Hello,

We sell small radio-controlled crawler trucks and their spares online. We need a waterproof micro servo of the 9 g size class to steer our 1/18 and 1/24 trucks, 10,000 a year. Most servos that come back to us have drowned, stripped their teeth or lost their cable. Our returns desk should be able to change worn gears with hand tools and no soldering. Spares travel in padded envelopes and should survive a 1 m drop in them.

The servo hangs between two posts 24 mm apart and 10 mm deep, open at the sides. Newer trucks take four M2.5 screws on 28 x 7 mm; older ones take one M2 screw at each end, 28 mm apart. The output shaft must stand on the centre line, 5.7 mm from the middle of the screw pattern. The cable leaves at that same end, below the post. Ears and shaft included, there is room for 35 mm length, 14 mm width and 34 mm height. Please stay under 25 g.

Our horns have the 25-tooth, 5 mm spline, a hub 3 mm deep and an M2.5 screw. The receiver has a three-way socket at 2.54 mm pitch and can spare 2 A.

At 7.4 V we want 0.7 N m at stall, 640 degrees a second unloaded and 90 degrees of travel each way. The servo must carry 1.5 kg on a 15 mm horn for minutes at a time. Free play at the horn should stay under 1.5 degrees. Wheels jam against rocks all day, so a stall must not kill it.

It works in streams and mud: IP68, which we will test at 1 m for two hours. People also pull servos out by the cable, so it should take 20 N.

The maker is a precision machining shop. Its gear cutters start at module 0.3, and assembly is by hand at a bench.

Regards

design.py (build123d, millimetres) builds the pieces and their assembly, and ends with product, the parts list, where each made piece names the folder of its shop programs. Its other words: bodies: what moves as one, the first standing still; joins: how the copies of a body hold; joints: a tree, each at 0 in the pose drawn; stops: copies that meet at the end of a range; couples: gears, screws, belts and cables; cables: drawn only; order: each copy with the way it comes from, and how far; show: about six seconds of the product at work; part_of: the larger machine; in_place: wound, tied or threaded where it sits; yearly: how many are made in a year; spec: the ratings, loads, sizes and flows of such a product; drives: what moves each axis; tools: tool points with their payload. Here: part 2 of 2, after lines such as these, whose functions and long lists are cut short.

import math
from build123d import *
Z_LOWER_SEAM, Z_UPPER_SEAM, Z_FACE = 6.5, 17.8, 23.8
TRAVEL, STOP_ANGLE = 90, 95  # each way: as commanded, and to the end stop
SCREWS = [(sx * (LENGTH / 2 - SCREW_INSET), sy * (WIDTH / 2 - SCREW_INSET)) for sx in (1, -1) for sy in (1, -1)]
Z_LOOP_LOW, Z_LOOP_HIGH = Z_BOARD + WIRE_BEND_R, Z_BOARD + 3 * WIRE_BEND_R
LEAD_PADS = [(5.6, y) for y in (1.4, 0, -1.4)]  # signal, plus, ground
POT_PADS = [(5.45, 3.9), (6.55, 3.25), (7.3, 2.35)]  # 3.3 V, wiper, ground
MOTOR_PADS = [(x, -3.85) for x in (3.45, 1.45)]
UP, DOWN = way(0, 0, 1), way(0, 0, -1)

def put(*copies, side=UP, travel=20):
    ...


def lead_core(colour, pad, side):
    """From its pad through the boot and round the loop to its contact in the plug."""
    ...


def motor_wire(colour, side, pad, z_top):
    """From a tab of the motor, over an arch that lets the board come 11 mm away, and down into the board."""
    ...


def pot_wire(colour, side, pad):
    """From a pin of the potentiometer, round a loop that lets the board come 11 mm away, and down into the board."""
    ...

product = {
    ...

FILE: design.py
    # Rails: 6.0 to 8.4 V from the receiver through the plug (3 A) and the red and brown cores (26 AWG), 1.73 A at stall;
    #   3.3 V from the regulator U2, 8 mA, for the controller U1 and the potentiometer.
    # Motor: the bridge Q1, Q2, Q5, Q6 (3.6 A, 0.12 ohm with its shunt R6) by the red and the blue wire. U1 reads the current at R6 and holds it
    #   to 1.73 A; it opens the bridge after 1 s of stall, and cuts back when the mean current or its own temperature is too high.
    # Potentiometer: 3.3 V, wiper to U1's converter and ground, by the red, the white and the black wire.
    # Command pulses: the yellow core, through R1 to U1. There is no brake, fan or stop button; without pulses U1 opens the bridge.
    # The first three cores are one flat lead, bonded in the boot against pull and water
    "cables": [
        *[lead_core(*core) for core in zip(("#ffb81f", "#d8342e", "#4a3530"), LEAD_PADS, (1, 0, -1))],
        *[motor_wire(*wire) for wire in zip(("red", "blue"), (-1, 1), MOTOR_PADS, (Z_LOOP_HIGH, Z_LOWER_SEAM))],
        *[pot_wire(*wire) for wire in zip(("red", "white", "black"), (1, 0, -1), POT_PADS)],
    ],
    "order": [
        {"put": ["Middle case-1"]},
        put("Middle pin-1", "End pin-1"),  # a drilled plate holds their upper ends in place while the compound sets
        put("Lower bearing outer ring-1", "Lower bearing inner ring-1"),
        # Motor and potentiometer get their wires on the bench, before they go in
        {"group": "motor", "steps": [{"put": ["Motor-1", "Motor rotor-1"]}, put("Motor pinion-1", travel=5)]},
        put("@motor", side=DOWN),
        # Teeth, pins and rings are greased as they go in
        put("First gear-1"),
        put("Second gear-1"),
        put("Third gear-1"),
        put("Output gear-1"),
        put("Upper bearing outer ring-1", "Upper bearing inner ring-1"),
        put("Shaft ring-1"),  # over a thimble that covers the spline
        put("Upper seam ring-1"),
        put("Top cover-1"),
        # The potentiometer is bonded where the output's slot has centred it
        put("Potentiometer-1", "Potentiometer shaft-1", side=DOWN),
        put("Lower seam ring-1", side=DOWN),
        # Lead and wires are soldered to the loose board on its outer side, in the open; then it is pressed into the wet compound
        {"group": "bottom", "steps": [{"put": ["Bottom cover-1"]}, put("Insulating sheet-1"), {"put": ["Potting-1"], "in_place": "poured"},
                                      put("Control board-1"), put("Cable boot-1")]},
        put("@bottom", side=DOWN),
        put(*[f"Screw ring-{k + 1}" for k in range(len(SCREWS))], side=DOWN),
        put(*[f"Case screw-{k + 1}" for k in range(len(SCREWS))], side=DOWN, travel=25),
        put("Plug-1", side=[0, 1, 0]),  # it comes crimped on the lead
    ],
    "show": [
        {"move": {"output": TRAVEL}, "seconds": 1.2},
        {"move": {"output": -TRAVEL}, "seconds": 2},
        {"move": {"output": TRAVEL / 3}, "seconds": 1.2},
        {"move": {"output": -TRAVEL / 3}, "seconds": 0.8},
        {"move": {"output": 0}, "seconds": 0.8},
    ],
    "spec": {"grams": 20, "volts": 7.4, "ip": 68, "mates": [["Output gear-1", "M2.5"]], "loads": [{"joint": "output", "newton_metres": 0.7}]},
}
